# Filming ROV for inshore and offshore crews

**Who and why**
Survey and film crews need an underwater ROV with lights. It must hold the camera at any angle beside a wreck or structure, from a small boat.

**What it must do**
- Work to 500 m, in fresh and sea water.
- Swim at 1 m/s ahead, and 0.5 m/s sideways and vertically.
- Hold any pitch or roll for as long as a shot lasts.
- Aim the main camera from straight down to straight up, and keep its angle with the power off.
- Give at least 100 W of LED light, aimed by hand without tools.

**What it carries**
- Two zoom camera blocks, 44 x 44 x 80 mm: one aimed, one fixed ahead.
- One low-light camera, 52 mm diameter.
- One scanning sonar: 56 mm body, 37 mm neck, three M3 holes on a 48 mm circle.
- A 0.5 kg filter on the main camera, and 5 kg of tools with their own float.

**Size and handling**
- Within 950 x 800 x 650 mm with lamps and tether off, to fit the transit case.
- 60 kg in air.
- Carried by two people; launched by crane. Lifting points and tether attachment take a snatch of twice the vehicle's weight.
- A failed thruster is changed on deck with hand tools.

**Must connect to**
- Our surface unit: 400 V DC, 3.2 kW.
- Our 500 m tether: 11 mm diameter, 4 mm² power cores, one data pair, one earth core.

**Volume and cost**
- 20 a year.
- Build cost under €40,000, without surface unit and tether.
- No more than €5,000 of dedicated tooling.

## Design

**What pushes it, and how hard**

I start with drag. A box filling the transit case shows 0.80 x 0.65 = 0.52 m² ahead. With a drag coefficient of 1.2, 1 m/s costs 0.5 x 1025 x 0.52 x 1.2 = 320 N. At half a metre a second the other directions need far less.

Six thrusters, four level and two vertical abreast, would swim well enough. Two verticals can roll the vehicle or pitch it, but not both, and the brief wants any attitude. So I take eight. Four lie level, 30 degrees off the fore-and-aft line. Four rise at 45 degrees on the corner diagonals. At 100 N each, the level ones give 4 x 100 x cos 30 = 346 N ahead and 200 N sideways, and the slanted ones 283 N vertically.

For 100 N I choose a 126 mm propeller in a 129 mm duct. Its disc is 0.0125 m², and the ideal ducted power is 100^1.5 / (2 x √12.5) = 141 W. The motor gives 1.3 N m at 2000 rpm, or 272 W at the shaft, so the propeller may be only 52% efficient. Eight motors at 350 W draw 2.8 kW, about all that the 3.2 kW supply leaves after the tether's loss, so their total current needs a limit.

A dry motor would ask a running shaft seal to hold 50 bar, eight times over. I fill the motors with oil and let the sea press on it through a rolling diaphragm. A spring compressed 18 mm at 1.3 N/mm gives 23 N on about 780 mm², so the oil stays 0.3 bar above the sea and the seal sees only that. Two 6000 bearings carry the shaft, each taking thrust one way.

**A cage the water can pass through**

Plastic side plates would be cheap and would float, but they put a wall across the sideways flow. I weld an open cage of 316 tube: rings of 22 mm, uprights and front posts of 20 mm, all with 1.5 mm wall. Folded 3 mm beams cross the lower ring. Aluminium tube would be lighter, but it loses temper at the welds and needs a coating that deck handling scratches. I accept the steel's mass. Bending, laser cutting and welding need jigs but no moulds, which suits 20 a year and the tooling limit.

The same limit settles other pieces. The propellers are printed in ASA, since 160 a year in two hands don't repay two moulds. Ducts are turned from polypropylene, which floats. All eight thrusters share one motor, and upper and lower mounts differ only in leg length. The lamp arms are bought 3/4 inch ball-and-socket links, aimed by hand and held by friction.

**Floating without wanting to stand up**

The vehicle comes to about 63.3 kg with oil, cables and trim. A foam float on top and a foam pod below, both of 340 kg/m³, provide most of the lift. They are routed from slabs, so their shape needs no mould. Cameras and lamps make the bow heavy. The float therefore has a 20 mm belly and the pod a 7 mm deck toward the bow, while a flooded hollow from the pod's middle to its stern holds a 1 kg lead plate. The plate sits 80 mm off the middle on the main camera's side, since that camera is light for its size. Two more plates go on the centre beam for sea water, and bring the vehicle to 65.3 kg.

I keep the centre of buoyancy only about 9 mm above the centre of mass, an estimate to be confirmed in the tank. Holding it on its side then takes 621 N x 0.009 m = 5.6 N m. The vertical parts of the upper thrusters' force alone, 71 N at 162 mm from the middle, give 4 x 71 x 0.162 = 46 N m in roll. The price is a vehicle that rights itself slowly when the drives are off.

**The electronics stand upright**

Housing tube and two caps make a column 327 mm long. Laid fore and aft it would reach 164 mm ahead of the centre, and the tilting camera's tail comes back to 123 mm. Standing up, it leaves the bow free. Each of its two caps has ten ports. The tube is 6061, 170 mm outside, with 5 mm wall and 4 mm at the seal lands. There the stress at 50 bar is 5 x 85 / 4 = 106 MPa, against about 240. The caps' 14 mm floors see more, up to 1.24 x 5 x 70² / 14² = 155 MPa, and the effect of their blind screw holes has yet to be worked out.

The tether's cores have 4.4 ohm there and back. At 7.9 A they lose 35 V of the 400, so I send 400 V all the way down. Two isolated converters sit on the lower cap's floor, where water cools them, and make 48 V. The tether's plug has a larger shell than all the others, so it can't go on a wrong connector.

**Aiming the camera**

The main camera is strapped near its middle to a cradle. If its 1.5 kg sit 40 mm off the axis, they need 0.6 N m, and the 0.5 kg filter 132 mm ahead adds 0.65 N m. A small gearmotor drives a worm and a 40-tooth wheel: 0.06 N m x 5.3 x 0.9 x 40 x 0.4 = 4.6 N m. A spur gearbox would need a brake to hold its angle. The single-start worm has a lead angle of 4.1 degrees and holds by friction. The shaft runs in two 6801 bearings and behind two seals.

The moving cameras' cables leave through an eye on the tilt axis, so they only twist. The fixed camera stands beside them on its own saddle. Camera windows are 22 mm acrylic over a 70 mm bore: 1.28 x 5 x 35² / 22² = 16 MPa. The lamps' 15 mm windows see 19.5. Acrylic breaks at about 70 in a short pull; its creep is to be tested. Both camera bodies are aluminium; the main one's 3 mm wall sees 5 x 39 / 3 = 65 MPa.

**Lifting, building, repairing**

Four lifting eyes sit low on the handles' legs, 21 mm beside the float's bolts. Any two must lift 690 N each, twice the vehicle's weight with 5 kg of tools and the two plates for sea water. The bridle's legs are at least 700 mm long, so that they slant no more than 30 degrees off plumb and pull 690 / cos 30 = 797 N. A handle loaded with 400 N at mid-span sees at most 400 x 455 / 4 = 45.5 N m, or 166 MPa in 16 x 2 tube, against 205. The tether pulls on a stern post of 6 mm plate that shares the load between both rings, and a slack loop keeps the pull off its plug.

The cage is welded first. Finished thrusters are lowered through its open top, then housing, tilt unit and fixed camera go in. Pod and float close it, and arms and cables come last. Pod and float are each held by four M8 screws. With the pod off, a key reaches the lower thrusters' screws; with the float off, the upper ones'.

**Against the brief**

- Size: met, once the lamps are off with their arms and cables. 840 long over the tether eye, about 706 wide over the uprights and their cable ties, 577 high over the handles.
- Mass: missed. 63.3 kg against 60, 5.5% over, and 65.3 kg, 8.8% over, with the two plates for sea water; the steel cage is part of the price. A steel main camera body would weigh 1.3 kg more, and with the lead and foam to balance it the vehicle 3.4 kg more, so that body is aluminium like the forward one. Will the buyer accept the rest?
- 500 m: to be tested, at 60 bar. The foam has to be ordered as a grade that crushes at 75 bar or more.
- Speeds: to be tested. The tether's drag isn't in my sum, and ahead the margin is smallest: 346 - 320 = 26 N. Tether square to the flow takes 0.5 x 1025 x 0.011 x 1.2 = 6.8 N a metre, so four metres use that up. How much it must tow, and whether the thrusters suffice, has to be worked out first.
- Any attitude, in fresh and sea water: to be tested, with the final trim.
- Camera range: missed. It turns 90 degrees down to 90 up, but past about 52 down the lower ring and the pod block the picture's middle, and past 54 up the upper ring and the float. Past 30 degrees either way the control therefore has to pitch the vehicle instead, which leaves at least 20 degrees clear beyond the picture's middle. Holding unpowered: up to 30 degrees to be tested under vibration; past that missed, since the vehicle rights itself with the drives off and takes the camera with it. Unless the buyer agrees to pitching, rings, pod and float must be cut back before the lens; I have yet to ask.
- Light: met in cool water, four lamps of about 28 W, 112 W. They rely on water for cooling; in air a cut-out opens at 45 °C, since a lamp at 65 °C can burn an aiming hand. After a hot deck, warm water may then keep it open, which is to be tested. Aiming by hand: arm friction to be tested.
- Cameras and sonar: met. The zoom blocks are 62 mm across corners in 70 mm bores, the low-light camera has a 52 mm clamp, and the sonar's plate a 38 mm hole and three M3 screws on 48 mm. Filter: missed. The tilt drive takes its weight, but how a holder grips the bezel has to be worked out; it may stand only a few millimetres ahead of the bezel, or it meets the cables on the bow beam.
- 5 kg of tools: missed. The bow beam carries them, but it has to be worked out where a bracket finds room between cables, cameras and thruster mounts, and how the tools reach past the lower ring.
- Two-person carry: open, 310 N a handle, or 320 N with the plates for sea water. That is about 32 kg a person, over the 25 kg of usual lifting guidance: mass must come off, or the buyer must say that his crews may lift it.
- Snatch at the lifting points: to be tested, with 5 kg of tools and the two plates for sea water counted in: 70.3 x 9.81 = 690 N of lift on each of two eyes, which is 797 N at the bridle's slant, and twice 690 N, or 1380 N, at the tether. At the tether I estimate up to 162 MPa in the rings, to be tested.
- Surface unit and tether: met. The converters handle 3.5 kW, and the control board limits the thrusters' total current, to draw 400 x 7.9 = 3160 W of the 3200. That limit must be set by measurement.
- Thruster change: missed. The housing stands in the way by which the thrusters came in. Where a whole thruster can't pass it, propeller, duct and mount must come off first, which leaves the 60 mm motor with its connector standing 22 mm out; each way out has to be worked out, and then tried on deck.
- Build cost and tooling: not costed. Bent tube, printed propellers, shared thrusters and bought arms serve them, but both sums must be worked out before release.

The model doesn't yet have the filter's holder, the tools' bracket or the thrusters' ways out past the housing. Its test loads still leave out the plates for sea water, and must rise from 774 to 797 N at each eye and from 1340 to 1380 N at the tether.

design.py (build123d, millimetres) builds the pieces and their assembly, and ends with product, the parts list, where each made piece names the folder of its shop programs. Part 1 of 4:

FILE: design.py
"""Open-frame imaging ROV: eight thrusters, a tilting camera cradle and four lamps on ball-link arms. The bow points to -y."""

import math
from collections import defaultdict, namedtuple
from functools import cache

from build123d import *


X, Y, Z = Vector(1, 0, 0), Vector(0, 1, 0), Vector(0, 0, 1)
SIDES = (1, -1)
CORNERS = [(1, -1), (-1, -1), (1, 1), (-1, 1)]  # bow right, bow left, stern right, stern left
COARSE = {3: 0.5, 4: 0.7, 5: 0.8, 6: 1, 8: 1.25}
CLEARANCE = {3: 3.4, 4: 4.5, 5: 5.5, 6: 6.6, 8: 9}
STEEL, ALLOY, ACETAL, WORM_STEEL, SHEET_ALLOY = "stainless steel 316", "aluminium 6061-T6", "acetal (POM)", "alloy steel 42CrMo4", "aluminium 5052-H32"
PRESS, SLIDE, SLIP = 0.01, 0.02, 0.05  # on the diameter: an inner ring's interference, an outer ring's play (H7), a spigot's play
SHIM, END_FLOAT = 0.2, 0.1  # each shaft's shim is chosen to leave this float

# Cage
RING_D, POST_D, RAIL_D, TUBE_WALL = 22, 20, 16, 1.5
UPPER_W, UPPER_L, UPPER_R, UPPER_Z = 634, 778, 110, 425  # centre lines
LOWER_W, LOWER_L, LOWER_R, LOWER_Z = 590, 756, 95, 79
UPRIGHT_X, UPRIGHT_Y, UPRIGHT_LEAN = 342, 240, 45
POST_X, POST_Y, POST_LEAN = 195, 402, 25
KNEE_R, RAIL_Z = 50, 268
SHEET, SHEET_R = 3, 3
BEAM_TOP, BEAM_H, BEAM_END = 83, 17, (LOWER_W - RING_D) / 2
CROSS_W, CROSS_TRIM, CENTRE_W, CENTRE_WINDOW = 90, 2.5, 150, 120
BOW_BEAM_Y, STERN_BEAM_Y, MOUNT_OUT = -257, 227, 16  # the lower thrusters stand MOUNT_OUT off their beams' middles
LANES, LANE_PITCH, THRUSTER_LANE, TIE_Y, TIE_SPAN = {1: 14, -1: 48}, 9, 226, 22, 21  # where cables cross the bow beam and are tied to it
GUIDE_X, GUIDE_W, GUIDE_FOOT, GUIDE_EYE, GUIDE_PITCH = 121, 34, 27, 20, 18  # holds the cameras' cables on the tilt axis
GUIDE_SLOT, GUIDE_TIE_Z, CAMERA_CABLE_D = 8, 64, 6  # they are laid into its eye from above, and tied to its outer face
BEAM_WINDOWS, BEAM_WINDOW_L, BEAM_WINDOW_R = ((125, 40), (194, 36)), 100, 10  # in the centre beam's web: middle and width
CORNER_X, CORNER_Y = UPPER_W / 2 - UPPER_R, UPPER_L / 2 - UPPER_R  # centre of the upper ring's bends
PLATE_T, PLATE_TOP, PLATE_IN, PLATE_OUT, PLATE_SPAN = 4, 432, -9, 31, 140.4  # along the corner's diagonal
TAB_ROOT, TAB_W, TAB_L = 190, 44, 42  # it tapers
THROAT_MOUTH, THROAT_W, THROAT_DEPTH, THROAT_R = 144, 90, 6, 3  # the plate is cut away before the duct's inlet
EYE_T, EYE_W, EYE_DROP, EYE_OUT, EYE_R, EYE_CHAMFER = 6, 40, 125, 30, 13, 0.4  # the stern post, behind the housing
LIFT_T, LIFT_OUT, LIFT_Z, LIFT_R, LIFT_HOLE = 4, 21, 26, 12, 10  # the lifting eyes, behind the handles' legs
ANODE_X, ANODE_D, ANODE_H = 235, 45, 14

# Float, pod and what stands on them
FLOAT_W, FLOAT_L, FLOAT_R, FLOAT_H, FLOAT_EDGE = 612, 754, 100, 69, 25
WELL_R, WELL_FROM, WELL_TO = 82, -42, -150  # the upper ducts' openings, along the corner's diagonal
POD_W, POD_L, POD_R, POD_H, POD_EDGE = 588, 756, 95, 58, 30
FOAM_DENSITY = 340  # kg/m3
BELLY_H, BELLY_W, BELLY_FROM, BELLY_TO, BELLY_S = 20, 580, -360, -72, -14  # the float's bow half reaches down into the upper ring
DECK_H, DECK_W, DECK_FROM, DECK_TO = 7, 544, -208, -79  # the pod's bow half rises between the beams
POCKET_W, POCKET_FROM, POCKET_TO, POCKET_DEPTH = 446, -70, 350, 37  # a flooded hollow from the pod's middle to its stern
WEIGHT, WEIGHT_PITCH, WEIGHTS, WEIGHT_X, WEIGHT_Y = (160, 70, 8), 90, 1, 80, 313  # in that hollow it balances the cameras and lamps
SEA_TRIM_X = 165  # in sea water one more weight is screwed on each side of the housing
POD_BOLT_X, SIDE_SCREW_Y = 245, -275
SKID_X, SKID_W, SKID_T, SKID_RISE, SKID_SCREW_Z = 178, 30, 8, 54, 41
SLEEVE_D, SLEEVE_L, INSERT_L = 16, 62, 18
FLOAT_BOLT_S, FLOAT_BOLT_U = 15, 88  # along and across the corner's diagonal
HANDLE_D, HANDLE_WALL, HANDLE_H, HANDLE_R, FOOT_D, FOOT_T = 16, 2, 72, 32, 28, 3
SONAR_Y, SONAR_D, SONAR_H, SONAR_NECK, SONAR_PCD = -305, 56, 46, 37, 48
GUARD_D, GUARD_SCREW_R, HOOP_D, HOOP_SPAN, HOOP_R, HOOP_H = 116, 44, 6, 100, 36, 65

# Thrusters: lengths run along the axis from the nipple's tip
MOTOR_D, NOSE_Z, CONE_TO, TUBE_FROM, TUBE_TO, TAIL_Z, PORT_Z = 60, 14, 42, 66, 158, 170, 53
MOTOR_LAND, MOTOR_THREAD, SPIGOT_L = 54, 52, 16
STATOR_D, STATOR_FROM, STATOR_TO, ROTOR_D = 50, 92, 132, 26
SHAFT_D, SHAFT_MID, SHAFT_END, SEAL_D, SEAL_W = 10, 14, 220, 22, 6
DUCT_D, DUCT_BORE, DUCT_FROM, DUCT_TO, DUCT_PILOT, DUCT_PCD = 150, 129, 162, 226, 24, 36
STRUTS, STRUT_W, STRUT_L = 6, 5, 8
PROP_D, PROP_PITCH, BLADES, BLADE_W, HUB_D, HUB_FROM, HUB_TO = 126, 120, 4, 6.5, 32, 183, 207
DRIVE_PIN, DRIVE_PIN_Z, HUB_WASHER_T = (4, 22), 186, 3
CHAMBER_D, CHAMBER_TO, PHASE_PLUG = 33, 68, (16, 12, 8)  # in the nose, where the stator's leads are plugged in
CUP_D, CUP_FLOOR_T, CUP_HOLE, OVERTRAVEL = 36, 1.5, 16, 0.3  # the piston's stop
CYLINDER_D, CYLINDER_FLOOR, CONE_PILOT, CONE_SPIGOT, CONE_SCREW_R, CONE_SEAT, SCALLOP_W = 34, 24, 42, 1.5, 24, 36, 6.5
PISTON_D, PISTON_CROWN, HALF_STROKE, SPRING_D, SPRING_WIRE, SPRING_FREE = 29, 2.5, 4, 22, 1.4, 35
CLAMP_Z, CLAMP_L, CLAMP_WALL, EAR_L, EAR_W, SLIT, MOUNT_PITCH = 100, 25, 6, 13, 20, 3, 22
LOWER_CLAMP_X, LOWER_AXIS_Z, LOWER_YAW = 182, 190, 30
UPPER_TIP_S, UPPER_TIP_Z, UPPER_LEG = 75, 290, 70  # the upper axes rise at 45 degrees on the corners' diagonals

# Electronics housing
HOUSING_D, HOUSING_BORE, HOUSING_LAND, HOUSING_L = 170, 160, 162, 255
CAP_AF, CAP_H, CAP_SPIGOT, CAP_POCKET, CAP_FLOOR, CAP_PORT_Z, PORTS = 196, 36, 18, 140, 14, 25, 10
TIE_ROD_R, TIE_ROD_L, TIE_ROD_UNDER, STACK_XY, EARTH_Y, CAP_PLAY = 93, 355, 9, 44, 61, 0.16  # the rods' nuts draw the upper cap's O-rings home
JACK_R, JACK_THREAD, FINGER_R, FINGER_T = 83.5, 10, 75, 0.3
PANEL_T, PANEL_EYE, BUSH_HOLE, FUSE_Y = 2, 70, 10, 46
MINI_FIT, MINI_FIT_L, MINI_FIT_MATED, PANEL_WINDOW = (9.6, 13.8), 24, 34, (10.2, 18.2)  # Molex Mini-Fit Jr., 2 x 3 pins at 4.2: body, length, mated length, cut-out
BOARD_D, BOARD_T, BOARD_EYE, NOTCH_R, NOTCH_W = 148, 1.6, 36, 64, 8
EDGE_SOCKET_R, EYE_SOCKET_R, SOCKET_H, PEG_D, PEG_IN = 50, 26, 4, 3, 4.6  # where the boards' sockets open
HOLDER_R, HOLDER_PEG_D = 44, 2.4  # the looms' fuse holders, for ATO blades
FEED_IN, FEED_OUT = (30, 18.5), (-46, 6)  # the converters' terminals
LOOMS = [(90, 90), (270, 270), (30, 90), (210, 270), (150, 150)]  # for each driver board and the control board: the angles of its loom's two sockets
SPACERS = (60, 35, 25, 25, 25, 25, 25, 10)  # under the power board, four driver boards, the control board, the plug panel and the modem
BRICK = (110, 36, 9.4)  # Vicor BCM 4414 case
PORT_D, PORT_PITCH, PORT_DEPTH, PLUG_L = 11.11, 1.27, 12.5, 58  # 7/16-20 UNF bulkhead thread
SUPPLY_PORT, SUPPLY_D, SUPPLY_PITCH, SUPPLY_PLUG_L = 5, 15.9, 1.41, 75  # 5/8-18 UNF: the tether's connector is a size of its own, and fits no other

# Tilt unit: measured from the tilt axis
TILT_Y, TILT_Z, TILT_POSE = -267, 239, 50  # the cradle stands 50 degrees down; at every angle the cameras stay behind the front posts
CASE_LEFT, CASE_RIGHT, CASE_R, CASE_FOOT, CASE_BORE = -36, 1, 33, -46, 46
MODULE, TEETH, WORM_D, WORM_L, WHEEL_W, WHEEL_SEAT, BACKLASH = 1, 40, 14, 18, 8, 14, 0.12
WORM_X, WORM_Y = -17.5, (WORM_D + MODULE * TEETH) / 2
JOURNAL_LEFT, JOURNAL_RIGHT, WORM_LOW, WORM_HIGH = -23, -9, -29, 14  # the shafts' bearing shoulders
COVER_T, COVER_PCD, STOP_R, STOP_D = 5, 55, 15, 5
SEAL_LEAD, SEAT_LEAD = 0.7, 0.3  # lead-ins: at 30 degrees for an O-ring, at 45 for a bearing
NIP = 0.2  # under the can's flange, so that its screws clamp the adapter and the worm's thrust bearing
CAN_D, ADAPTER_D, ADAPTER_H, FLANGE_T, FLANGE_HOLES = 36, 31, 18, 6, (13, 18.5)
GEARMOTOR_D, GEARMOTOR_L, GEARMOTOR_PCD = 26, 68, 19
CAN_L = TILT_Z + CASE_FOOT - BEAM_TOP
CAN_FILL_Z, SPOT_DEPTH = 19.5, 1.5  # the oil goes in at the can's foot, and the air leaves at the top of the case
CRADLE_BACK, CRADLE_W, CRADLE_FROM, CRADLE_TO, CRADLE_BANDS, TANG = 7.5, 44, -38, 56, (-28, 46), (9, 6.5)
PILOT_X, PILOT_Z, PILOT_D, PILOT_FACE, PILOT_L, PILOT_CLAMP_Y, PILOT_CLAMP_L = 15, 78, 52, -28, 76, 13, 26

# Cameras: lengths run back from the bezel's face
BRIGHT_X, BRIGHT_FACE, BRIGHT_BEZEL, BRIGHT_FRONT, BRIGHT_D, BRIGHT_STEP, BRIGHT_L, BRIGHT_LIP = 57, -132, 106, 94, 78, 90, 249, 10
AHEAD_X, AHEAD_Y, AHEAD_Z, AHEAD_BEZEL, AHEAD_FRONT, AHEAD_D, AHEAD_L, AHEAD_LIP = -81, -365, 261, 116, 110, 86, 164, 16
WINDOW_D, WINDOW_T, CAMERA_BORE, CAMERA_LAND, CAMERA_THREAD, LID_T = 86, 22, 70, 74, 72, 6
BRIGHT_HOLLOWS, AHEAD_HOLLOW = [(86, 43, 87), (72, 100, 225)], (78, 56, 140)  # bore, from, to: they lighten the bow, and leave walls that bear 150 bar
BEZEL_FLATS, BEZEL_AF = 12, 103  # on the bright bezel
BUTTON_D, BUTTON_H, BUTTON_R, SPANNER_R = 18, 8, 26, 28  # each lid's anode and pin-spanner holes
LENS_D, BLOCK_W, BLOCK_L, BLOCK_SCREWS, SLED_W = 38, 44, 80, (32, 66), 30
SADDLE_T, SADDLE_L, SADDLE_BANDS, SADDLE_SLOT, SADDLE_PITCH = 20, 76, (-22, 22), 56, 52
BAND_T, BAND_W = 0.7, 12

# Lamps and arms
LAMP_D, LAMP_BODY_D, LAMP_L, LAMP_THREAD, LAMP_LIP, LAMP_STEM_Z = 80, 76, 72, 72, 4, 52
LAMP_HEAD_L, LAMP_NECK_D, LAMP_NECK_Z = 32, 40, 40
GLASS_D, GLASS_T, REFLECTOR_D, REFLECTOR_T, LAMP_SCREW_R = 66, 15, 52, 5, 22  # the window's seat is a fifth of its radius wide
GLASS_GAP = 0.6  # at 500 m the window sags 0.25, and stays clear of the reflector
LAMP_FLOOR = LAMP_LIP + GLASS_T + GLASS_GAP + REFLECTOR_T + BOARD_T
CUT_OUT_D, CUT_OUT_T, CUT_OUT_Y, CUT_OUT_WELL, LAMP_WAY = 9, 4, 8, 8, 6
LAMP_CABLE_D, LAMP_PAD_Y = 7, 2.3
LEDS = [(16.5, 22.5 + 45 * k) for k in range(8)] + [(6, 0), (6, 180)]  # radius, angle
LINK_PITCH, BALL_R, LINK_BORE, LINK_WALL, LINK_SWING = 24, 14.5, 19, 1.6, 22  # 3/4 inch modular hose with one even wall
STEM_L, STEM_REACH, STEM_THREAD = 29, 36, 8  # from the last ball to the fitting's end and to the lamp; the stud's length in the lamp
SOCKET_R, SOCKET_LIP = BALL_R - 0.15, 3.5  # the socket is sprung over the ball, and holds it by friction
ARM_BLOCK, ARM_BASE_T, ARM_BALL_X, ARM_SCREW_Z, ARM_BAND_W = (33, 26, 38), 9, 54, 13, 16
ARMS = {  # side, height, the lamp's turn on its stem, and each joint's bend (upward, sideways) as set by hand
    "upper right": (1, 360, -79, [(18, -1), (15, -9), (9, -8), (10, -4), (16, 0), (17, 3), (17, 4)]),
    "upper left": (-1, 360, 79, [(-16, -1), (-5, 7), (7, 8), (11, 6), (11, 3), (12, 0), (16, -1), (17, -1)]),
    "lower right": (1, 168, -96, [(0, -15), (-5, -17), (-8, -15), (-9, -11), (1, 7), (10, 14), (12, 13)]),
    "lower left": (-1, 168, 47, [(-6, 13), (0, 10), (3, 5), (0, 2), (-3, -1), (-5, -4), (-4, -8), (-2, -13)]),
}


# ---------------------------------------------------------------- Sketches and holes that many pieces share

Bore = namedtuple("Bore", "at along d depth pitch through sink kind", defaults=(0, False, 0, "drill"))  # kind: drill, flat, ream or bore


def tapped(at, along, d, depth, through=False):
    return Bore(at, along, d, depth, COARSE[d], through)


def clear(at, along, d, depth, sunk=False):
    """A clearance hole for an M d screw, countersunk for ISO 10642 if sunk."""
    return Bore(at, along, CLEARANCE[d], depth, through=True, sink=2.24 * d * sunk)


def port(at, along, reach, kind="drill", d=PORT_D, pitch=PORT_PITCH):
    """A bulkhead's port, and the wires' way behind it."""
    return [Bore(at, along, d - pitch, reach, kind=kind), Bore(at, along, d, PORT_DEPTH, pitch)]


def core(hole):
    """The drill under a tap: diameter and depth."""
    return round((hole.d - hole.pitch) * 20) / 20, hole.depth + (0 if hole.through else 2 * hole.pitch)


def drill(holes):
    for hole in holes:
        plane = Plane(hole.at, z_dir=hole.along)
        d, depth = hole.d if hole.pitch or hole.kind in ("ream", "bore") else round(hole.d * 20) / 20, hole.depth
        add(Solid.make_cylinder(d / 2, depth + 1, plane.offset(-1)), mode=Mode.SUBTRACT)
        if hole.pitch and not hole.through:
            add(Solid.make_cylinder(core(hole)[0] / 2, core(hole)[1], plane), mode=Mode.SUBTRACT)
        if hole.sink:
            add(Solid.make_cone(hole.sink / 2 + 0.5, 0, hole.sink / 2 + 0.5, plane.offset(-0.5)), mode=Mode.SUBTRACT)


def polar(r, angle, z=0):
    return Vector(r * math.cos(math.radians(angle)), r * math.sin(math.radians(angle)), z)


def outline(corners, plane=Plane.XZ):
    """A face through corners (u, v); a third number rounds the corner, or chamfers it if negative."""
    marks = []
    for before, corner, after in zip(corners[-1:] + corners[:-1], corners, corners[1:] + corners[:1]):
        here, size = Vector(*corner[:2]), corner[2] if len(corner) > 2 else 0
        a, b = ((Vector(*p[:2]) - here).normalized() for p in (before, after))
        half = math.radians(a.get_angle(b)) / 2
        leg = size / math.tan(half) if size > 0 else -size
        middle = here + (a + b).normalized() * (size / math.sin(half) - size) if size > 0 else None
        marks.append((here + a * leg, middle, here + b * leg))
    edges = []
    for (start, middle, end), following in zip(marks, marks[1:] + marks[:1]):
        if middle is not None:
            edges.append(Edge.make_three_point_arc(start, middle, end))
        edges += [Edge.make_line(p, q) for p, q in ((start, end), (end, following[0]))[middle is not None:] if (p - q).length > 1e-6]
    face = Face(Wire(edges))
    return plane * (face if face.normal_at().Z > 0 else -face)


def tube_run(corners, radius, d, wall=0):
    """The section and the path of a bent tube or rod."""
    with BuildLine() as line:
        FilletPolyline(*corners, radius=radius)
    with BuildSketch(Plane(corners[0], z_dir=Vector(corners[1]) - Vector(corners[0]))) as section:
        Circle(d / 2)
        if wall:
            Circle(d / 2 - wall, mode=Mode.SUBTRACT)
    return section.sketch, line.wire()


def groove(r, z, cord, way=1):
    """Corners of an O-ring groove about z, in a land of radius r: 20% squeeze, three quarters full."""
    half, floor = way * {1.5: 1.05, 2: 1.35, 3: 1.85}[cord], r + SLIP / 2 - 0.8 * cord
    return [(r, z - half), (floor, z - half), (floor, z + half), (r, z + half)]


def spigot(z, way, land, thread):
    """Corners of a sealed screw-in spigot with a pitch of 1, from its shoulder at z to its end."""
    r, root = (land - SLIP) / 2, thread / 2 - 0.75
    return [(r, z), *groove(r, z + 3.35 * way, 2, way), (r, z + 6.5 * way), (root, z + 6.5 * way), (root, z + 9 * way), (thread / 2, z + 9 * way, -0.6), (thread / 2, z + SPIGOT_L * way, -0.7)]


def mouth(z, way, land, thread):
    """Corners of the bore that takes such a spigot, from its face at z to the end of the thread's run-out."""
    return [(land / 2 + 0.4, z), (land / 2, z + way), (land / 2, z + 7 * way), (thread / 2, z + 7 * way), (thread / 2, z + 17 * way), (thread / 2 - 0.5, z + 17 * way), (thread / 2 - 0.5, z + 19 * way)]


def thread(male, d, pitch, start, end):
    return {"male": male, "d": d, "pitch": pitch, "from": [0, 0, start], "to": [0, 0, end]}


def tapped_in(holes):
    """The threads of a bought unit."""
    return [{"male": False, "d": h.d, "pitch": h.pitch, "from": list(Vector(h.at)), "to": list(Vector(h.at) + h.along * h.depth)} for h in holes]


# ---------------------------------------------------------------- Cage


def ring_path(width, length):
    return [(width / 2, 0, 0), (width / 2, -length / 2, 0), (-width / 2, -length / 2, 0), (-width / 2, 0, 0)]


def standing_path(low, high, lean):
    """A standing tube that bends in by low and high to the two rings."""
    rise = 1 / math.tan(math.radians(lean))
    return [(-low, 0, LOWER_Z), (0, 0, LOWER_Z + low * rise), (0, 0, UPPER_Z - high * rise), (-high, 0, UPPER_Z)]


UPPER_PATH, LOWER_PATH = ring_path(UPPER_W, UPPER_L), ring_path(LOWER_W, LOWER_L)
UPRIGHT_PATH = standing_path(UPRIGHT_X - LOWER_W / 2, UPRIGHT_X - UPPER_W / 2, UPRIGHT_LEAN)
POST_PATH = standing_path(POST_Y - LOWER_L / 2, POST_Y - UPPER_L / 2, POST_LEAN)


def make_upper_ring():
    with BuildPart() as part:
        sweep(*tube_run(UPPER_PATH, UPPER_R, RING_D, TUBE_WALL))
    return part.part


def make_lower_ring():
    with BuildPart() as part:
        sweep(*tube_run(LOWER_PATH, LOWER_R, RING_D, TUBE_WALL))
    return part.part


def standing_tube(path):
    with BuildPart() as part:
        sweep(*tube_run(path, KNEE_R, POST_D, TUBE_WALL))
        with BuildSketch(Plane.XZ):  # copes, open along z so that the rings drop in
            for (x, _, z), way in ((path[0], -1), (path[-1], 1)):
                with Locations((x, z + way * RING_D / 2)):
                    SlotCenterToCenter(RING_D, RING_D, rotation=90)
        extrude(amount=POST_D, both=True, mode=Mode.SUBTRACT)
    return part.part


def make_upright():
    return standing_tube(UPRIGHT_PATH)


def make_front_post():
    return standing_tube(POST_PATH)


RAIL_L = 2 * UPRIGHT_Y - POST_D / 2


def make_side_rail():
    with BuildPart() as part:
        with BuildSketch(Plane.YZ):
            Circle(RAIL_D / 2)
            Circle(RAIL_D / 2 - TUBE_WALL, mode=Mode.SUBTRACT)
        extrude(amount=RAIL_L / 2, both=True)
        with Locations(*[(s * UPRIGHT_Y, 0, 0) for s in SIDES]):
            Cylinder(POST_D / 2, 2 * RAIL_D, mode=Mode.SUBTRACT)
    return part.part


def channel(width):
    """The section of a beam; its top lies at z = 0."""
    half = [(width / 2 - SHEET, -SHEET, SHEET_R), (width / 2 - SHEET, -BEAM_H), (width / 2, -BEAM_H), (width / 2, 0, SHEET_R + SHEET)]
    return outline(half + [(-u, *rest) for u, *rest in half[::-1]], Plane.YZ)


CAN_Y = TILT_Y + WORM_Y - BOW_BEAM_Y
MOUNT_BOLTS = [[Vector(s * LOWER_CLAMP_X, -MOUNT_OUT) + Vector(s * w.X, -w.Y) for w in (polar(k * MOUNT_PITCH / 2, LOWER_YAW) for k in SIDES)] for s in SIDES]
CAN_BOLTS = [Vector(WORM_X + s * MOUNT_PITCH / 2, CAN_Y) for s in SIDES]
SADDLE_BOLTS = [Vector(AHEAD_X, s * SADDLE_PITCH / 2) for s in SIDES]
GUIDE_BOLT_X = GUIDE_FOOT - 11
GUIDE_BOLTS = [Vector(GUIDE_X + GUIDE_BOLT_X, TILT_Y - BOW_BEAM_Y + s * GUIDE_PITCH / 2) for s in SIDES]
BEAM_TIES = [Vector(s * x, TIE_Y) for s in SIDES for x in (LANES[s] + LANE_PITCH / 2, THRUSTER_LANE)]
CROSS_HOLES = [
    *[clear(p, -Z, 6, SHEET) for p in MOUNT_BOLTS[0] + MOUNT_BOLTS[1] + CAN_BOLTS + SADDLE_BOLTS + GUIDE_BOLTS], *[clear((s * POD_BOLT_X, 0, 0), -Z, 8, SHEET) for s in SIDES],
    *[Bore(p + X * s * TIE_SPAN / 2, -Z, 5, SHEET, through=True) for p in BEAM_TIES for s in SIDES],
]
CROSS_CORNER = [(BEAM_END, LOWER_R - LOWER_L / 2 - BOW_BEAM_Y), (BEAM_END - CROSS_TRIM, SHEET + SHEET_R - CROSS_W / 2)]  # the end follows the ring's bend
TIE_RODS = [polar(TIE_ROD_R, a) for a in (36, 144, 216, 324)]
HOUSING_BOLTS = [Vector(82 * sx, 25 * sy) for sx, sy in CORNERS]
SEA_TRIM_BOLTS = [Vector(sx * SEA_TRIM_X, sy * WEIGHT_PITCH / 2) for sx, sy in CORNERS]
WELD_NUTS = SEA_TRIM_BOLTS + [Vector(s * ANODE_X, 0) for s in SIDES]  # anodes and sea trim are changed from above
CENTRE_HOLES = [clear(p, -Z, 6, SHEET) for p in HOUSING_BOLTS + WELD_NUTS] + [Bore(p, -Z, 14, SHEET, through=True) for p in TIE_RODS] + [Bore(Vector(), -Z, CENTRE_WINDOW, SHEET, through=True)]


def make_cross_beam():
    with BuildPart() as part:
        extrude(channel(CROSS_W), BEAM_END, both=True)
        for s in SIDES:
            trim = CROSS_CORNER + [(BEAM_END - CROSS_TRIM, -CROSS_W), (BEAM_END, -CROSS_W)]
            extrude(outline([(s * x, y) for x, y in trim], Plane.XY), 2 * BEAM_H, both=True, mode=Mode.SUBTRACT)
        drill(CROSS_HOLES)
    return part.part


def make_centre_beam():
    with BuildPart() as part:
        extrude(channel(CENTRE_W), BEAM_END, both=True)
        with BuildSketch():
            for x, width in BEAM_WINDOWS:
                with Locations(*[(s * x, 0) for s in SIDES]):
                    RectangleRounded(width, BEAM_WINDOW_L, BEAM_WINDOW_R)
        extrude(amount=-SHEET, mode=Mode.SUBTRACT)
        drill(CENTRE_HOLES)
    return part.part


SLOPE, NORMAL = Vector(1, 0, -1).normalized(), Vector(1, 0, 1).normalized()  # down the corner plate's tab, and square to it
TAB_FOOT = Vector(UPPER_TIP_S, 0, UPPER_TIP_Z - PLATE_TOP) - SLOPE * CLAMP_Z + NORMAL * UPPER_LEG
TAB_KNEE = Vector(TAB_FOOT.X + TAB_FOOT.Z + PLATE_T, 0, -PLATE_T)
PLATE_STRIP = [(PLATE_IN, PLATE_IN - PLATE_SPAN), (PLATE_OUT, PLATE_OUT - PLATE_SPAN), (PLATE_OUT, PLATE_SPAN - PLATE_OUT), (PLATE_IN, PLATE_SPAN - PLATE_IN)]
PLATE_HOLES = [clear((FLOAT_BOLT_S, s * FLOAT_BOLT_U, 0), -Z, 8, PLATE_T) for s in SIDES]
TAB_HOLES = [clear(TAB_FOOT + NORMAL * PLATE_T + Y * s * MOUNT_PITCH / 2, -NORMAL, 6, PLATE_T) for s in SIDES]


def mirrored(half):
    """Corners (u, v) on both sides of the u axis."""
    return half + [(u, -v, *rest) for u, v, *rest in half[::-1]]


THROAT = mirrored([(PLATE_IN, THROAT_MOUTH / 2), (PLATE_OUT, THROAT_W / 2)])
TAB_PLAN = mirrored([(-TAB_L, TAB_ROOT / 2), (THROAT_DEPTH, TAB_ROOT / 2), (TAB_L, TAB_W / 2)])  # down from the knee, and across


def make_corner_plate():
    """Two ears brace a corner of the upper ring and carry the float. The tab between them holds an upper thruster; it lies edge-on to the flow, and nothing stands before the duct's inlet."""
    tip, outer = TAB_KNEE + SLOPE * TAB_L, TAB_KNEE + SLOPE * TAB_L + NORMAL * PLATE_T
    side = [(0, 0), (0, -PLATE_T), (TAB_KNEE.X, -PLATE_T, PLATE_T), (tip.X, tip.Z), (outer.X, outer.Z), (outer.X + outer.Z, 0, 2 * PLATE_T)]
    tab = Plane(TAB_KNEE, x_dir=SLOPE, z_dir=NORMAL)
    with BuildPart() as part:
        extrude(outline(side), TAB_ROOT / 2, both=True)
        extrude(outline(TAB_PLAN, tab), TAB_L, both=True, mode=Mode.INTERSECT)
        extrude(outline(PLATE_STRIP, Plane.XY), -PLATE_T)
        extrude(outline(THROAT, Plane.XY), -PLATE_T, mode=Mode.SUBTRACT)
        extrude(outline(mirrored([(-TAB_L, THROAT_W / 2), (THROAT_DEPTH, THROAT_W / 2, THROAT_R)]), tab), TAB_L, both=True, mode=Mode.SUBTRACT)
        drill(PLATE_HOLES + TAB_HOLES)
    return part.part


STERN_RISE = Vector(0, (UPPER_L - LOWER_L) / 2, UPPER_Z - LOWER_Z)  # from ring to ring
EYE_HOLE = clear((EYE_OUT, -EYE_DROP, EYE_T), -Z, 8, EYE_T)


def make_tether_eye():
    """A stern post, which shares the tether's pull between both rings. Twice the vehicle's weight, tools and sea-water plates included, gives them 126 MPa if it pulls aft, and 162 if upward."""
    edge, top, bottom = EYE_W / 2, -4, 4 - STERN_RISE.length
    lug = [(edge, -EYE_DROP - 2.5 * EYE_R, 10), (EYE_OUT + EYE_R, -EYE_DROP - EYE_R, EYE_R), (EYE_OUT + EYE_R, EYE_R - EYE_DROP, EYE_R), (edge, 2.5 * EYE_R - EYE_DROP, 10)]
    with BuildPart() as part:
        extrude(outline([(-edge, top, -4), (-edge, bottom, -4), (edge, bottom, -4), *lug, (edge, top, -4)], Plane.XY), EYE_T)
        with Locations((0, 0), (0, -STERN_RISE.length)):
            Cylinder(RING_D / 2, 4 * EYE_T, mode=Mode.SUBTRACT)
        chamfer(part.faces().filter_by(Axis.Z).edges(), EYE_CHAMFER)
        drill([EYE_HOLE])
    return part.part


GUIDE_AXIS = TILT_Z - BEAM_TOP
GUIDE_H = GUIDE_AXIS + GUIDE_W / 2
GUIDE_HOLES = [clear((GUIDE_BOLT_X, s * GUIDE_PITCH / 2, SHEET), -Z, 6, SHEET) for s in SIDES]
GUIDE_TIE_HOLES = [Bore(Vector(0, s * TIE_SPAN / 2, GUIDE_TIE_Z), X, 5, SHEET, through=True) for s in SIDES]


def make_cable_guide():
    """An angle beside the cradle: the cameras' cables pass its eye on the tilt axis, and only twist. They drop in by the slot with their plugs on, and a split grommet shuts it."""
    with BuildPart() as part:
        extrude(outline([(0, 0, SHEET_R + SHEET), (GUIDE_FOOT, 0), (GUIDE_FOOT, SHEET), (SHEET, SHEET, SHEET_R), (SHEET, GUIDE_H), (0, GUIDE_H)]), GUIDE_W / 2, both=True)
        drill(GUIDE_HOLES + GUIDE_TIE_HOLES + [Bore((0, 0, GUIDE_AXIS), X, GUIDE_EYE, SHEET, through=True)])
        with Locations((0, 0, GUIDE_H)):
            Box(4 * SHEET, GUIDE_SLOT, GUIDE_W, mode=Mode.SUBTRACT)
    return part.part


# ---------------------------------------------------------------- Float, pod, skids, handles, sonar guard


def on_diagonal(sx, sy, s, u=0):
    """A point s out along a corner's diagonal and u across it, toward the side rail."""
    return Vector(sx * (CORNER_X + (s + u) / math.sqrt(2)), sy * (CORNER_Y + (s - u) / math.sqrt(2)))


FLOAT_BOLTS = [on_diagonal(sx, sy, FLOAT_BOLT_S, FLOAT_BOLT_U) for sx, sy in CORNERS]
GUARD_SCREWS = [polar(GUARD_SCREW_R, a) for a in (0, 90, 180, 270)]
FLOAT_HOLES = [
    *[Bore(p + Z * FLOAT_H, -Z, FOOT_D + 2, FLOAT_H - SLEEVE_L, kind="flat") for p in FLOAT_BOLTS],
    *[Bore(p + Z * FLOAT_H, -Z, SLEEVE_D, FLOAT_H, through=True) for p in FLOAT_BOLTS],
    *[Bore(p + Vector(0, SONAR_Y, FLOAT_H), -Z, SLEEVE_D, INSERT_L, kind="flat") for p in GUARD_SCREWS],
]
COMPASS_D, COMPASS_L, COMPASS_Y = 24, 45, -232  # 200 mm from the nearest motor, and far from the drivers' currents
COMPASS_WELL = Bore(Vector(0, COMPASS_Y, -BELLY_H), Z, COMPASS_D, COMPASS_L, kind="flat")
POCKET_FLOOR = POD_H - POCKET_DEPTH
WEIGHT_INSERTS = [Bore(Vector(WEIGHT_X + s * WEIGHT_PITCH / 2, WEIGHT_Y, POCKET_FLOOR), -Z, SLEEVE_D, INSERT_L, kind="flat") for s in SIDES]
SIDE_INSERTS = [Bore(Vector(s * POD_W / 2, SIDE_SCREW_Y, SKID_SCREW_Z), -X * s, SLEEVE_D, INSERT_L) for s in SIDES]
POD_BOLTS = [Vector(s * POD_BOLT_X, y) for y in (BOW_BEAM_Y, STERN_BEAM_Y) for s in SIDES]
POD_WASHER_Z = BEAM_TOP - SHEET - SLEEVE_L - SKID_T
SKID_FIXINGS = [(Vector(0, y, 0), Z) for y in (BOW_BEAM_Y, 0, STERN_BEAM_Y)] + [(Vector(0, s * POD_L / 2, SKID_SCREW_Z), -Y * s) for s in SIDES]
SKID_HOLES = [clear(at - along * SKID_T, along, 6, SKID_T, sunk=True) for at, along in SKID_FIXINGS]
POD_INSERTS = [Bore(at + X * s * SKID_X, along, SLEEVE_D, INSERT_L) for s in SIDES for at, along in SKID_FIXINGS] + SIDE_INSERTS + WEIGHT_INSERTS
KEY_WAYS = HOUSING_BOLTS + [p + Y * BOW_BEAM_Y for p in CAN_BOLTS + SADDLE_BOLTS]  # housing, tilt unit and saddle come off with the pod in place
POD_DRAINS = [Bore(p, Z, 16, POD_H, through=True) for p in [Y * (POCKET_FROM + POCKET_TO) / 2, *KEY_WAYS]]
POD_HOLES = POD_DRAINS + [Bore(p, Z, 28, POD_WASHER_Z, kind="flat") for p in POD_BOLTS] + [Bore(p, Z, SLEEVE_D, POD_H, through=True) for p in POD_BOLTS] + POD_INSERTS


def belly():
    """It keeps clear of the ring, the corner plates and the housing."""
    diagonal = CORNER_X + CORNER_Y + BELLY_S * math.sqrt(2)
    half = [(diagonal + BELLY_FROM, BELLY_FROM, 20), (BELLY_W / 2, BELLY_W / 2 - diagonal, 20), (BELLY_W / 2, BELLY_TO, 20)]
    return outline(half + [(-u, *rest) for u, *rest in half[::-1]], Plane.XY)


def make_float():
    """Hydrostatic foam, painted yellow. With the pod it carries the vehicle, and puts the centre of buoyancy just over the centre of mass, so that any attitude can be held."""
    with BuildPart() as part:
        with BuildSketch():
            RectangleRounded(FLOAT_W, FLOAT_L, FLOAT_R)
        extrude(amount=FLOAT_H)
        fillet(part.edges().group_by(Axis.Z)[-1], FLOAT_EDGE)
        extrude(belly(), -BELLY_H)
        with BuildSketch():
            for sx, sy in CORNERS:
                with Locations(on_diagonal(sx, sy, (WELL_FROM + WELL_TO) / 2)):
                    SlotCenterToCenter(WELL_FROM - WELL_TO, 2 * WELL_R, rotation=45 * sx * sy)
            with Locations((0, SONAR_Y)):
                Circle(SONAR_D / 2 + 1)
        extrude(amount=FLOAT_H, both=True, mode=Mode.SUBTRACT)
        drill(FLOAT_HOLES + [COMPASS_WELL])
    return part.part


def make_pod():
    """The lower float, of the same foam."""
    with BuildPart() as part:
        with BuildSketch():
            RectangleRounded(POD_W, POD_L, POD_R)
        extrude(amount=POD_H)
        fillet(part.edges().group_by(Axis.Z)[0], POD_EDGE)
        with BuildSketch(Plane.XY.offset(POD_H)):
            with Locations((0, (DECK_FROM + DECK_TO) / 2)):
                RectangleRounded(DECK_W, DECK_TO - DECK_FROM, 15)
        extrude(amount=DECK_H)
        with BuildSketch(Plane.XY.offset(POD_H)):
            with Locations((0, (POCKET_FROM + POCKET_TO) / 2)):
                RectangleRounded(POCKET_W, POCKET_TO - POCKET_FROM, 25)
        extrude(amount=-POCKET_DEPTH, mode=Mode.SUBTRACT)
        drill(POD_HOLES)
    return part.part


def make_skid():
    half = [(POD_L / 2, 0, POD_EDGE), (POD_L / 2, SKID_RISE), (POD_L / 2 + SKID_T, SKID_RISE), (POD_L / 2 + SKID_T, -SKID_T, POD_EDGE + SKID_T)]
    with BuildPart() as part:
        extrude(outline(half + [(-u, *rest) for u, *rest in half[::-1]], Plane.YZ), SKID_W / 2, both=True)
        drill(SKID_HOLES)
    return part.part


def make_sleeve():
    """Takes a bolt's squeeze off the foam."""
    with BuildPart() as part:
        revolve(outline([(4.5, 0), (SLEEVE_D / 2 - 0.05, 0, -0.5), (SLEEVE_D / 2 - 0.05, SLEEVE_L, -0.5), (4.5, SLEEVE_L)]))
    return part.part


def make_insert():
    r = SLEEVE_D / 2 - 0.05
    with BuildPart() as part:
        keys = [corner for z in (5, 11) for corner in ((r, z), (r - 1, z), (r - 1, z + 2), (r, z + 2))]  # grooves key the glue
        revolve(outline([(3, 0), (r, 0, -0.5), *keys, (r, INSERT_L, -0.5), (3, INSERT_L)]))
    return part.part


HANDLE_Y = abs(FLOAT_BOLTS[0].Y)
HANDLE_PATH = [(0, -HANDLE_Y, 0), (0, -HANDLE_Y, HANDLE_H), (0, HANDLE_Y, HANDLE_H), (0, HANDLE_Y, 0)]


def make_handle():
    with BuildPart() as part:
        sweep(*tube_run(HANDLE_PATH, HANDLE_R, HANDLE_D, HANDLE_WALL))
    return part.part


def make_handle_foot():
    r = HANDLE_D / 2 - HANDLE_WALL - 0.1
    with BuildPart() as part:
        revolve(outline([(4, 0), (FOOT_D / 2, 0, -0.5), (FOOT_D / 2, FOOT_T, -0.5), (r, FOOT_T), (r, 14, -0.5), (4, 14)]))
    return part.part


def make_lifting_eye():
    """Welded low on a handle's leg, so that the pull goes straight down the float's bolt. A four-leg bridle launches the vehicle; any two eyes bear twice its weight.
    The bridle's legs are at least 700 mm long, and slant no more than 30 degrees off plumb."""
    leg, tip = HANDLE_D / 2, LIFT_OUT + LIFT_R
    with BuildPart() as part:
        extrude(outline([(leg, LIFT_Z - LIFT_R - 2), (tip, LIFT_Z - LIFT_R, LIFT_R), (tip, LIFT_Z + LIFT_R, LIFT_R), (leg, LIFT_Z + LIFT_R + 2)], Plane.XY), LIFT_T)
        drill([Bore((LIFT_OUT, LIFT_Z, 0), Z, LIFT_HOLE, LIFT_T, through=True)])
    return part.part


SONAR_SCREWS = [polar(SONAR_PCD / 2, a) for a in (90, 210, 330)]
HOOP_SEATS = [Bore(polar(HOOP_SPAN / 2, a, SHEET), -Z, HOOP_D + 0.2, SHEET, through=True) for a in (45, 135, 225, 315)]


GUARD_HOLES = [clear(p + Z * SHEET, -Z, 6, SHEET) for p in GUARD_SCREWS]


def sonar_ring(bore, holes):
    with BuildPart() as part:
        with BuildSketch():
            Circle(GUARD_D / 2)
            Circle(bore / 2, mode=Mode.SUBTRACT)
        extrude(amount=SHEET)
        drill(GUARD_HOLES + holes)
    return part.part


def make_sonar_plate():
    return sonar_ring(SONAR_NECK + 1, [clear(p + Z * SHEET, -Z, 3, SHEET) for p in SONAR_SCREWS])


def make_guard_foot():
    """Welded to its hoops, it drops over the sonar."""
    return sonar_ring(SONAR_D + 2, HOOP_SEATS)


def hoop_path(height):
    return [(-HOOP_SPAN / 2, 0, 0), (-HOOP_SPAN / 2, 0, height), (HOOP_SPAN / 2, 0, height), (HOOP_SPAN / 2, 0, 0)]


def make_outer_hoop():
    with BuildPart() as part:
        sweep(*tube_run(hoop_path(HOOP_H), HOOP_R, HOOP_D))
    return part.part


def make_inner_hoop():
    with BuildPart() as part:
        sweep(*tube_run(hoop_path(HOOP_H - HOOP_D), HOOP_R, HOOP_D))
    return part.part


# ---------------------------------------------------------------- Thruster

BEARINGS = {"6000": (10, 26, 8, 15.1), "6001": (12, 28, 8, 17.1), "6801": (12, 21, 5, 14.9), "625": (5, 16, 5, 8.5)}  # bore, outside, width, inner ring
NOSE_SEAT, TAIL_SEAT = TUBE_FROM + SPIGOT_L, TUBE_TO - SPIGOT_L  # the shaft's two shoulders
SEATS = {number: sizes[1] + SLIDE for number, sizes in BEARINGS.items()}
SEAT_R, SEAT_W = SEATS["6000"] / 2, BEARINGS["6000"][2]
NOSE_FLOOR = NOSE_SEAT - SEAT_W - END_FLOAT - SHIM
NOSE_FLAT, WIRE_R, FILL_FLAT = MOTOR_D / 2 - 2, 17, MOTOR_D / 2 - 1.5
CONE_FACE, RIM_T, DIAPHRAGM_T = CONE_TO + CONE_SPIGOT, 1, 0.5  # the diaphragm's rim lies on that face, squeezed 20%
RIM_TOP, CUP_FLOOR = CONE_FACE + 0.8 * RIM_T, CONE_FACE + DIAPHRAGM_T + HALF_STROKE + OVERTRAVEL
CUP_TOP = CUP_FLOOR + CUP_FLOOR_T
CONE_SCREWS = [polar(CONE_SCREW_R, a) for a in (45, 135, 225, 315)]
NOSE_PORTS = [
    Bore((MOTOR_D / 2, 0, PORT_Z), -X, 20, 2, kind="flat"), Bore((NOSE_FLAT, 0, PORT_Z), -X, PORT_D, PORT_DEPTH, PORT_PITCH, through=True),
    Bore((0, MOTOR_D / 2, PORT_Z), -Y, 11, MOTOR_D / 2 - FILL_FLAT, kind="flat"), tapped((0, FILL_FLAT, PORT_Z), -Y, 5, FILL_FLAT - CHAMBER_D / 2 + 0.5, through=True),
]
WIRE_WAY = Bore((-WIRE_R, 0, NOSE_SEAT), -Z, 6, NOSE_SEAT - CHAMBER_TO + PHASE_PLUG[2], kind="flat")
NOSE_HOLES = [tapped(p + Z * CONE_TO, Z, 3, 7.5) for p in CONE_SCREWS]
NIPPLE_HOLE = tapped((0, 0, NOSE_Z), Z, 5, CYLINDER_FLOOR - NOSE_Z + 1, through=True)
CONE_HOLES = [clear(p + Z * CONE_SEAT, Z, 3, CONE_TO - CONE_SEAT) for p in CONE_SCREWS]
DUCT_SCREWS = [polar(DUCT_PCD / 2, a) for a in (60, 180, 300)]
TAIL_HOLES = [tapped(p + Z * TAIL_Z, -Z, 5, 10) for p in DUCT_SCREWS]
DUCT_HOLES = [clear(p + Z * TAIL_Z, Z, 5, STRUT_L) for p in DUCT_SCREWS]
PIN_HOLE = Bore((SHAFT_D / 2, 0, DRIVE_PIN_Z), -X, DRIVE_PIN[0] - 0.03, SHAFT_D, through=True, kind="ream")


def make_nose():
    """Holds the front bearing, the connector and the oil's fill valve. Its chamber is open to the front: there the stator's leads are plugged in, once all threads are tight."""
    with BuildPart() as part:
        chamber = [(0, CHAMBER_TO), (CHAMBER_D / 2, CHAMBER_TO), (CHAMBER_D / 2, CUP_TOP), (CUP_D / 2, CUP_TOP), (CUP_D / 2, RIM_TOP, -0.3), (CONE_PILOT / 2, RIM_TOP), (CONE_PILOT / 2, CONE_TO, -0.3),
                   (MOTOR_D / 2, CONE_TO, -0.4), (MOTOR_D / 2, TUBE_FROM, -0.4)]
        seat = [(SEAT_R, NOSE_SEAT, -0.4), (SEAT_R, NOSE_FLOOR), (SEAT_R - 2, NOSE_FLOOR), (SEAT_R - 2, CHAMBER_TO + 4), (0, CHAMBER_TO + 4)]
        revolve(outline(chamber + spigot(TUBE_FROM, 1, MOTOR_LAND, MOTOR_THREAD) + seat))
        drill(NOSE_PORTS + NOSE_HOLES + [WIRE_WAY])
    return part.part


def make_nose_cone():
    """The compensator's cylinder, open to the sea through the nipple. It clamps the diaphragm's rim on the nose."""
    pilot = CONE_PILOT / 2 - 0.1
    with BuildPart() as part:
        revolve(outline([(0, NOSE_Z), (6, NOSE_Z), (MOTOR_D / 2, NOSE_Z + 7, 27), (MOTOR_D / 2, CONE_TO, -0.4), (pilot, CONE_TO), (pilot, CONE_FACE, -0.3), (CYLINDER_D / 2, CONE_FACE, -0.3), (CYLINDER_D / 2, CYLINDER_FLOOR), (0, CYLINDER_FLOOR)]))
        with BuildSketch(Plane.XY.offset(CONE_SEAT)):
            with PolarLocations(CONE_SCREW_R + 5, len(CONE_SCREWS), 45):
                SlotCenterToCenter(10, SCALLOP_W)
        extrude(amount=NOSE_Z - CONE_SEAT, mode=Mode.SUBTRACT)
        drill([NIPPLE_HOLE] + CONE_HOLES)
    return part.part


PISTON_FROM, SPRING_SEAT = CYLINDER_FLOOR + HALF_STROKE, CONE_FACE - PISTON_CROWN


def make_oil_piston():
    """Its spring presses with 23 N, which keeps the oil 0.3 bar over the sea, so that the shaft seal's lip stays shut. The vacuum for filling is drawn at valve and nipple together,
    so that the diaphragm's fold stays as it is; oil is then pumped in to mid-stroke. That gives 3.1 cm3 each way; the 76 cm3 of oil grow by 1.3 on a hot deck, and shrink by 1.2 at 500 m."""
    r, cup = PISTON_D / 2, SPRING_D / 2 + 1
    with BuildPart() as part:
        revolve(outline([(cup, PISTON_FROM, -0.3), (r, PISTON_FROM, -0.3), (r, CONE_FACE, 1), (0, CONE_FACE), (0, SPRING_SEAT), (cup, SPRING_SEAT)]))
    return part.part


def make_piston_stop():
    """A cup between the diaphragm's rim and a shoulder in the nose. In a dry motor the piston rests on its floor, just past the working stroke and 2 mm short of the leads."""
    r, skirt = (CUP_D - 2 * SLIP) / 2, CYLINDER_D / 2 - 0.3
    with BuildPart() as part:
        revolve(outline([(skirt, RIM_TOP, -0.3), (r, RIM_TOP), (r, CUP_TOP, -0.4), (CUP_HOLE / 2, CUP_TOP, -0.3), (CUP_HOLE / 2, CUP_FLOOR, -0.5), (skirt, CUP_FLOOR)]))
    return part.part


def make_motor_tube():
    """The stator goes in from the tail once the nose is tight, so that its leads are not wound up."""
    with BuildPart() as part:
        seat = [(STATOR_D / 2 - 2, TUBE_FROM + 19), (STATOR_D / 2 - 2, STATOR_FROM), (STATOR_D / 2, STATOR_FROM), (STATOR_D / 2, TUBE_TO - 19)]
        outside = [(MOTOR_D / 2, TUBE_TO, -0.4), (MOTOR_D / 2, TUBE_FROM, -0.4)]
        revolve(outline(mouth(TUBE_FROM, 1, MOTOR_LAND, MOTOR_THREAD) + seat + mouth(TUBE_TO, -1, MOTOR_LAND, MOTOR_THREAD)[::-1] + outside))
    return part.part


def make_tail_cap():
    """Holds the rear bearing and the shaft seal, and carries the duct on its pilot."""
    with BuildPart() as part:
        pilot = (DUCT_PILOT - SLIP) / 2
        outside = [(6, TAIL_Z + 4), (pilot, TAIL_Z + 4, -0.5), (pilot, TAIL_Z), (MOTOR_D / 2 - 5, TAIL_Z), (MOTOR_D / 2, TUBE_TO + 3), (MOTOR_D / 2, TUBE_TO, -0.4)]
        inside = [(SEAT_R, TAIL_SEAT, -0.4), (SEAT_R, TAIL_SEAT + SEAT_W), (SEAL_D / 2, TAIL_SEAT + SEAT_W, -0.5), (SEAL_D / 2, TAIL_Z - 4), (6, TAIL_Z - 4)]
        revolve(outline(outside + spigot(TUBE_TO, -1, MOTOR_LAND, MOTOR_THREAD) + inside))
        drill(TAIL_HOLES)
    return part.part


def make_propeller_shaft():
    """The nut draws its washer against the shoulder at the hub's end, so that the hub is held between pin and washer and isn't crushed."""
    with BuildPart() as part:
        seat, run, start = (SHAFT_D + PRESS) / 2, (SHAFT_D - 0.04) / 2, NOSE_SEAT - SEAT_W
        revolve(outline([(0, start), (seat, start, -0.5), (seat, NOSE_SEAT), (SHAFT_MID / 2, NOSE_SEAT, -0.3), (SHAFT_MID / 2, TAIL_SEAT, -0.3), (seat, TAIL_SEAT), (seat, TAIL_SEAT + SEAT_W + 1), (run, TAIL_SEAT + SEAT_W + 1.5),
                         (run, HUB_TO, -0.3), (3, HUB_TO), (3, HUB_TO + 1), (2.3, HUB_TO + 1), (2.3, HUB_TO + HUB_WASHER_T), (3, HUB_TO + HUB_WASHER_T, -0.5), (3, SHAFT_END, -0.6), (0, SHAFT_END)]))
        drill([PIN_HOLE])
    return part.part

def make_duct():
    """A nozzle with a round lip; six struts at its inlet hang it on the tail cap. Of polypropylene, which needs no foam to carry it."""
    r, web = DUCT_BORE / 2, TAIL_Z + STRUT_L
    with BuildPart() as part:
        revolve(outline([(DUCT_PILOT / 2, TAIL_Z, -0.5), (r, TAIL_Z), (r, DUCT_FROM, 5), (DUCT_D / 2, DUCT_FROM, 5), (DUCT_D / 2, DUCT_FROM + 18, 120), (r + 4.5, DUCT_TO, 1), (r + 1.5, DUCT_TO, 1), (r, HUB_TO), (r, web), (DUCT_PILOT / 2, web)]))
        with BuildSketch(Plane.XY.offset(TAIL_Z)) as windows:
            Circle(r - 0.5)
            Circle(MOTOR_D / 2 - 5, mode=Mode.SUBTRACT)
            with PolarLocations(r / 2, STRUTS):
                Rectangle(r, STRUT_W, mode=Mode.SUBTRACT)
            fillet(windows.vertices(), 4.5)
        extrude(amount=STRUT_L, mode=Mode.SUBTRACT)
        drill(DUCT_HOLES)
    return part.part


def propeller(hand):
    """Four square-tipped blades of constant pitch. The hub's slot takes the drive pin."""
    height = HUB_TO - HUB_FROM
    with BuildSketch(Plane.XY.offset(HUB_FROM)) as blade:
        Circle(PROP_D / 2)
        with Locations((PROP_D / 2 + 8, 0)):
            Rectangle(PROP_D, BLADE_W, mode=Mode.INTERSECT)
    twisted = Solid.extrude_linear_with_rotation(blade.sketch.face(), (0, 0, HUB_FROM), (0, 0, height - 2), hand * 360 * (height - 2) / PROP_PITCH)
    for angle, side in ((0, -hand), (hand * 360 * (height - 2) / PROP_PITCH, hand)):  # blunt edges
        twisted -= Rot(0, 0, angle) * Pos(0, side * (BLADE_W / 2 + 3.5), HUB_FROM) * Solid.make_box(PROP_D, 10, height, Plane((0, -5, 0)))
    with BuildPart() as part:
        revolve(outline([(SHAFT_D / 2 + 0.1, HUB_FROM), (HUB_D / 2, HUB_FROM), (HUB_D / 2, HUB_TO, -1.5), (SHAFT_D / 2 + 0.1, HUB_TO)]))
        with PolarLocations(0, BLADES, 45):
            add(twisted)
        with Locations((0, 0, HUB_FROM)):
            Box(DRIVE_PIN[1] + 1, DRIVE_PIN[0] + 0.2, 2 * (DRIVE_PIN_Z + DRIVE_PIN[0] / 2 - HUB_FROM), mode=Mode.SUBTRACT)
    return part.part


def make_right_propeller():
    return propeller(1)


def make_left_propeller():
    return propeller(-1)


def ear_holes(bore):
    """The screw that draws a clamp's slit shut."""
    x = -(bore / 2 + CLAMP_WALL + EAR_L / 2 - 1.5)
    return [clear((x, EAR_W / 2, 0), -Y, 5, EAR_W / 2), tapped((x, -SLIT / 2, 0), -Y, 5, (EAR_W - SLIT) / 2, through=True)]


def ring_clamp(bore, length, leg, holes):
    """A slit ring with two ears, on a leg along +x; leg: the corners of one flank, from the ring to the foot."""
    r = bore / 2 + CLAMP_WALL
    with BuildPart() as part:
        with BuildSketch() as plan:
            Circle(r)
            add(outline([(0, leg[0][1]), *leg[1:], *[(u, -v, *rest) for u, v, *rest in leg[:0:-1]], (0, -leg[0][1])], Plane.XY))
            add(outline([(0, EAR_W / 2), (1.5 - r - EAR_L, EAR_W / 2, 2), (1.5 - r - EAR_L, -EAR_W / 2, 2), (0, -EAR_W / 2)], Plane.XY))
            fillet([v for v in plan.vertices() if abs(math.hypot(v.X, v.Y) - r) < 1e-3 and abs(v.Y) > 1], 5.5)
            Circle((bore + SLIP) / 2, mode=Mode.SUBTRACT)
            with Locations((-r, 0)):
                Rectangle(2 * r, SLIT, mode=Mode.SUBTRACT)
        extrude(amount=length / 2, both=True)
        drill(ear_holes(bore) + holes)
    return part.part


def foot_holes(leg):
    return [tapped((leg, s * MOUNT_PITCH / 2, 0), -X, 6, 11) for s in SIDES]


def thruster_mount(leg):
    return ring_clamp(MOTOR_D, CLAMP_L, [(0, 10), (leg - 24, 10, 8), (leg - 16, 18, 5), (leg, 18)], foot_holes(leg))


LOWER_LEG = LOWER_AXIS_Z - BEAM_TOP


def make_lower_mount():
    return thruster_mount(LOWER_LEG)


def make_upper_mount():
    return thruster_mount(UPPER_LEG)


# ---------------------------------------------------------------- Electronics housing

PORT_WAYS = [polar(1, 360 * k / PORTS - 90) for k in range(PORTS)]  # from the bow round by the right side
PORT_SIZES = [(SUPPLY_D, SUPPLY_PITCH) if k == SUPPLY_PORT else (PORT_D, PORT_PITCH) for k in range(PORTS)]
STACK = [Vector(STACK_XY * sx, STACK_XY * sy) for sx, sy in CORNERS]
BRICK_YS, BRICK_SCREW_X = [s * (BRICK[1] + 1) / 2 for s in SIDES], BRICK[0] / 2 - 5
CAP_RINGS = (CAP_H + 5, CAP_H + 12)
JACKS = [X * s * JACK_R for s in SIDES]  # two M4 screws in these push the cap off the tube's end
FINGER_HOLE = tapped((FINGER_R, 0, CAP_H + CAP_SPIGOT), -Z, 3, 7.5)
CAP_HOLES = [
    *[hole for p in JACKS for hole in (Bore(p, Z, CLEARANCE[4], CAP_H - JACK_THREAD), tapped(p + Z * CAP_H, -Z, 4, JACK_THREAD, through=True))], FINGER_HOLE,
    *[hole for way, size in zip(PORT_WAYS, PORT_SIZES) for hole in port(way * CAP_AF / 2 + Z * CAP_PORT_Z, -way, (CAP_AF - CAP_POCKET) / 2 + 1, "drill", *size)],
    *[clear(p, Z, 6, CAP_H) for p in TIE_RODS],
    *[tapped(p, Z, 6, 11) for p in HOUSING_BOLTS],
    *[tapped(p + Z * CAP_FLOOR, -Z, 4, 7.5) for p in [*STACK, Y * EARTH_Y]],
    *[tapped((s * BRICK_SCREW_X, y, CAP_FLOOR), -Z, 3, 7.5) for y in BRICK_YS for s in SIDES],
    *[tapped((0, s * FUSE_Y, CAP_FLOOR), -Z, 3, 7.5) for s in SIDES],
]


def make_housing_tube():
    """A band of the bore is left bare at each end, for the caps' earth fingers."""
    with BuildPart() as part:
        end = [(HOUSING_BORE / 2, CAP_SPIGOT + 3), (HOUSING_LAND / 2, CAP_SPIGOT + 1), (HOUSING_LAND / 2, 2), (HOUSING_LAND / 2 + 0.8, 0), (HOUSING_D / 2, 0, -0.5)]
        revolve(outline(end + [(r, HOUSING_L - z, *rest) for r, z, *rest in end[::-1]]))
    return part.part


def make_end_cap():
    """Ten flats with a port each; two O-rings on the spigot; the converters and their fuses lie on the lower one's floor."""
    r, top = (HOUSING_LAND - CAP_PLAY) / 2, CAP_H + CAP_SPIGOT
    with BuildPart() as part:
        with BuildSketch():
            RegularPolygon(CAP_AF / 2, PORTS, major_radius=False)
        extrude(amount=CAP_H)
        revolve(outline([(0, CAP_H), (r, CAP_H), *groove(r, CAP_RINGS[0], 3), *groove(r, CAP_RINGS[1], 3), (r, top, -1), (0, top)]))
        revolve(outline([(0, CAP_FLOOR), (CAP_POCKET / 2, CAP_FLOOR, 1.5), (CAP_POCKET / 2, top + 1), (0, top + 1)]), mode=Mode.SUBTRACT)
        drill(CAP_HOLES)
    return part.part


def stack_board(heavy, light=(), edge_sockets=(), fused=False):
    """A round board: notches pass the ports' wires, the middle hole the looms between boards, which have ten pins if heavy and eight if light."""
    with BuildPart() as part:
        with BuildSketch():
            Circle(BOARD_D / 2)
            Circle(BOARD_EYE / 2, mode=Mode.SUBTRACT)
            with PolarLocations(NOTCH_R + 10, PORTS, -90):
                SlotCenterToCenter(20, NOTCH_W, mode=Mode.SUBTRACT)
            with Locations(*STACK):
                Circle(4.3 / 2, mode=Mode.SUBTRACT)
            pegs = [polar(EYE_SOCKET_R + PEG_IN, a) + polar(half * s, a + 90) for looms, half in ((heavy, 3.85), (light, 2.36)) for a in looms for s in SIDES]  # of Molex Micro-Fit sockets
            with Locations(*pegs, *[polar(EDGE_SOCKET_R - PEG_IN, a) for a in edge_sockets]):
                Circle(PEG_D / 2, mode=Mode.SUBTRACT)
            if fused:
                with Locations(*[polar(HOLDER_R, a) for a in (*heavy, *light)]):
                    Circle(HOLDER_PEG_D / 2, mode=Mode.SUBTRACT)
        extrude(amount=BOARD_T)
    return part.part


def make_power_board():
    return stack_board([start for start, _ in LOOMS[:-1]], [LOOMS[-1][0]], fused=True)


def make_driver_board():
    return stack_board([LOOMS[0][1]])


def make_control_board():
    return stack_board([], [LOOMS[-1][1]], (-126, -90, -54, 0, 90))


UPPER_PORTS, DEPTH_PORT = (2, 3, 7, 8), 6
PANEL_SEATS = [Plane(PORT_WAYS[k] * NOTCH_R, x_dir=PORT_WAYS[k], z_dir=Z).location for k in UPPER_PORTS]
PANEL_BUSHES = [X * NOTCH_R, PORT_WAYS[SUPPLY_PORT] * NOTCH_R]  # for the modem's lead; for the tether's data pair and the depth sensor's lead
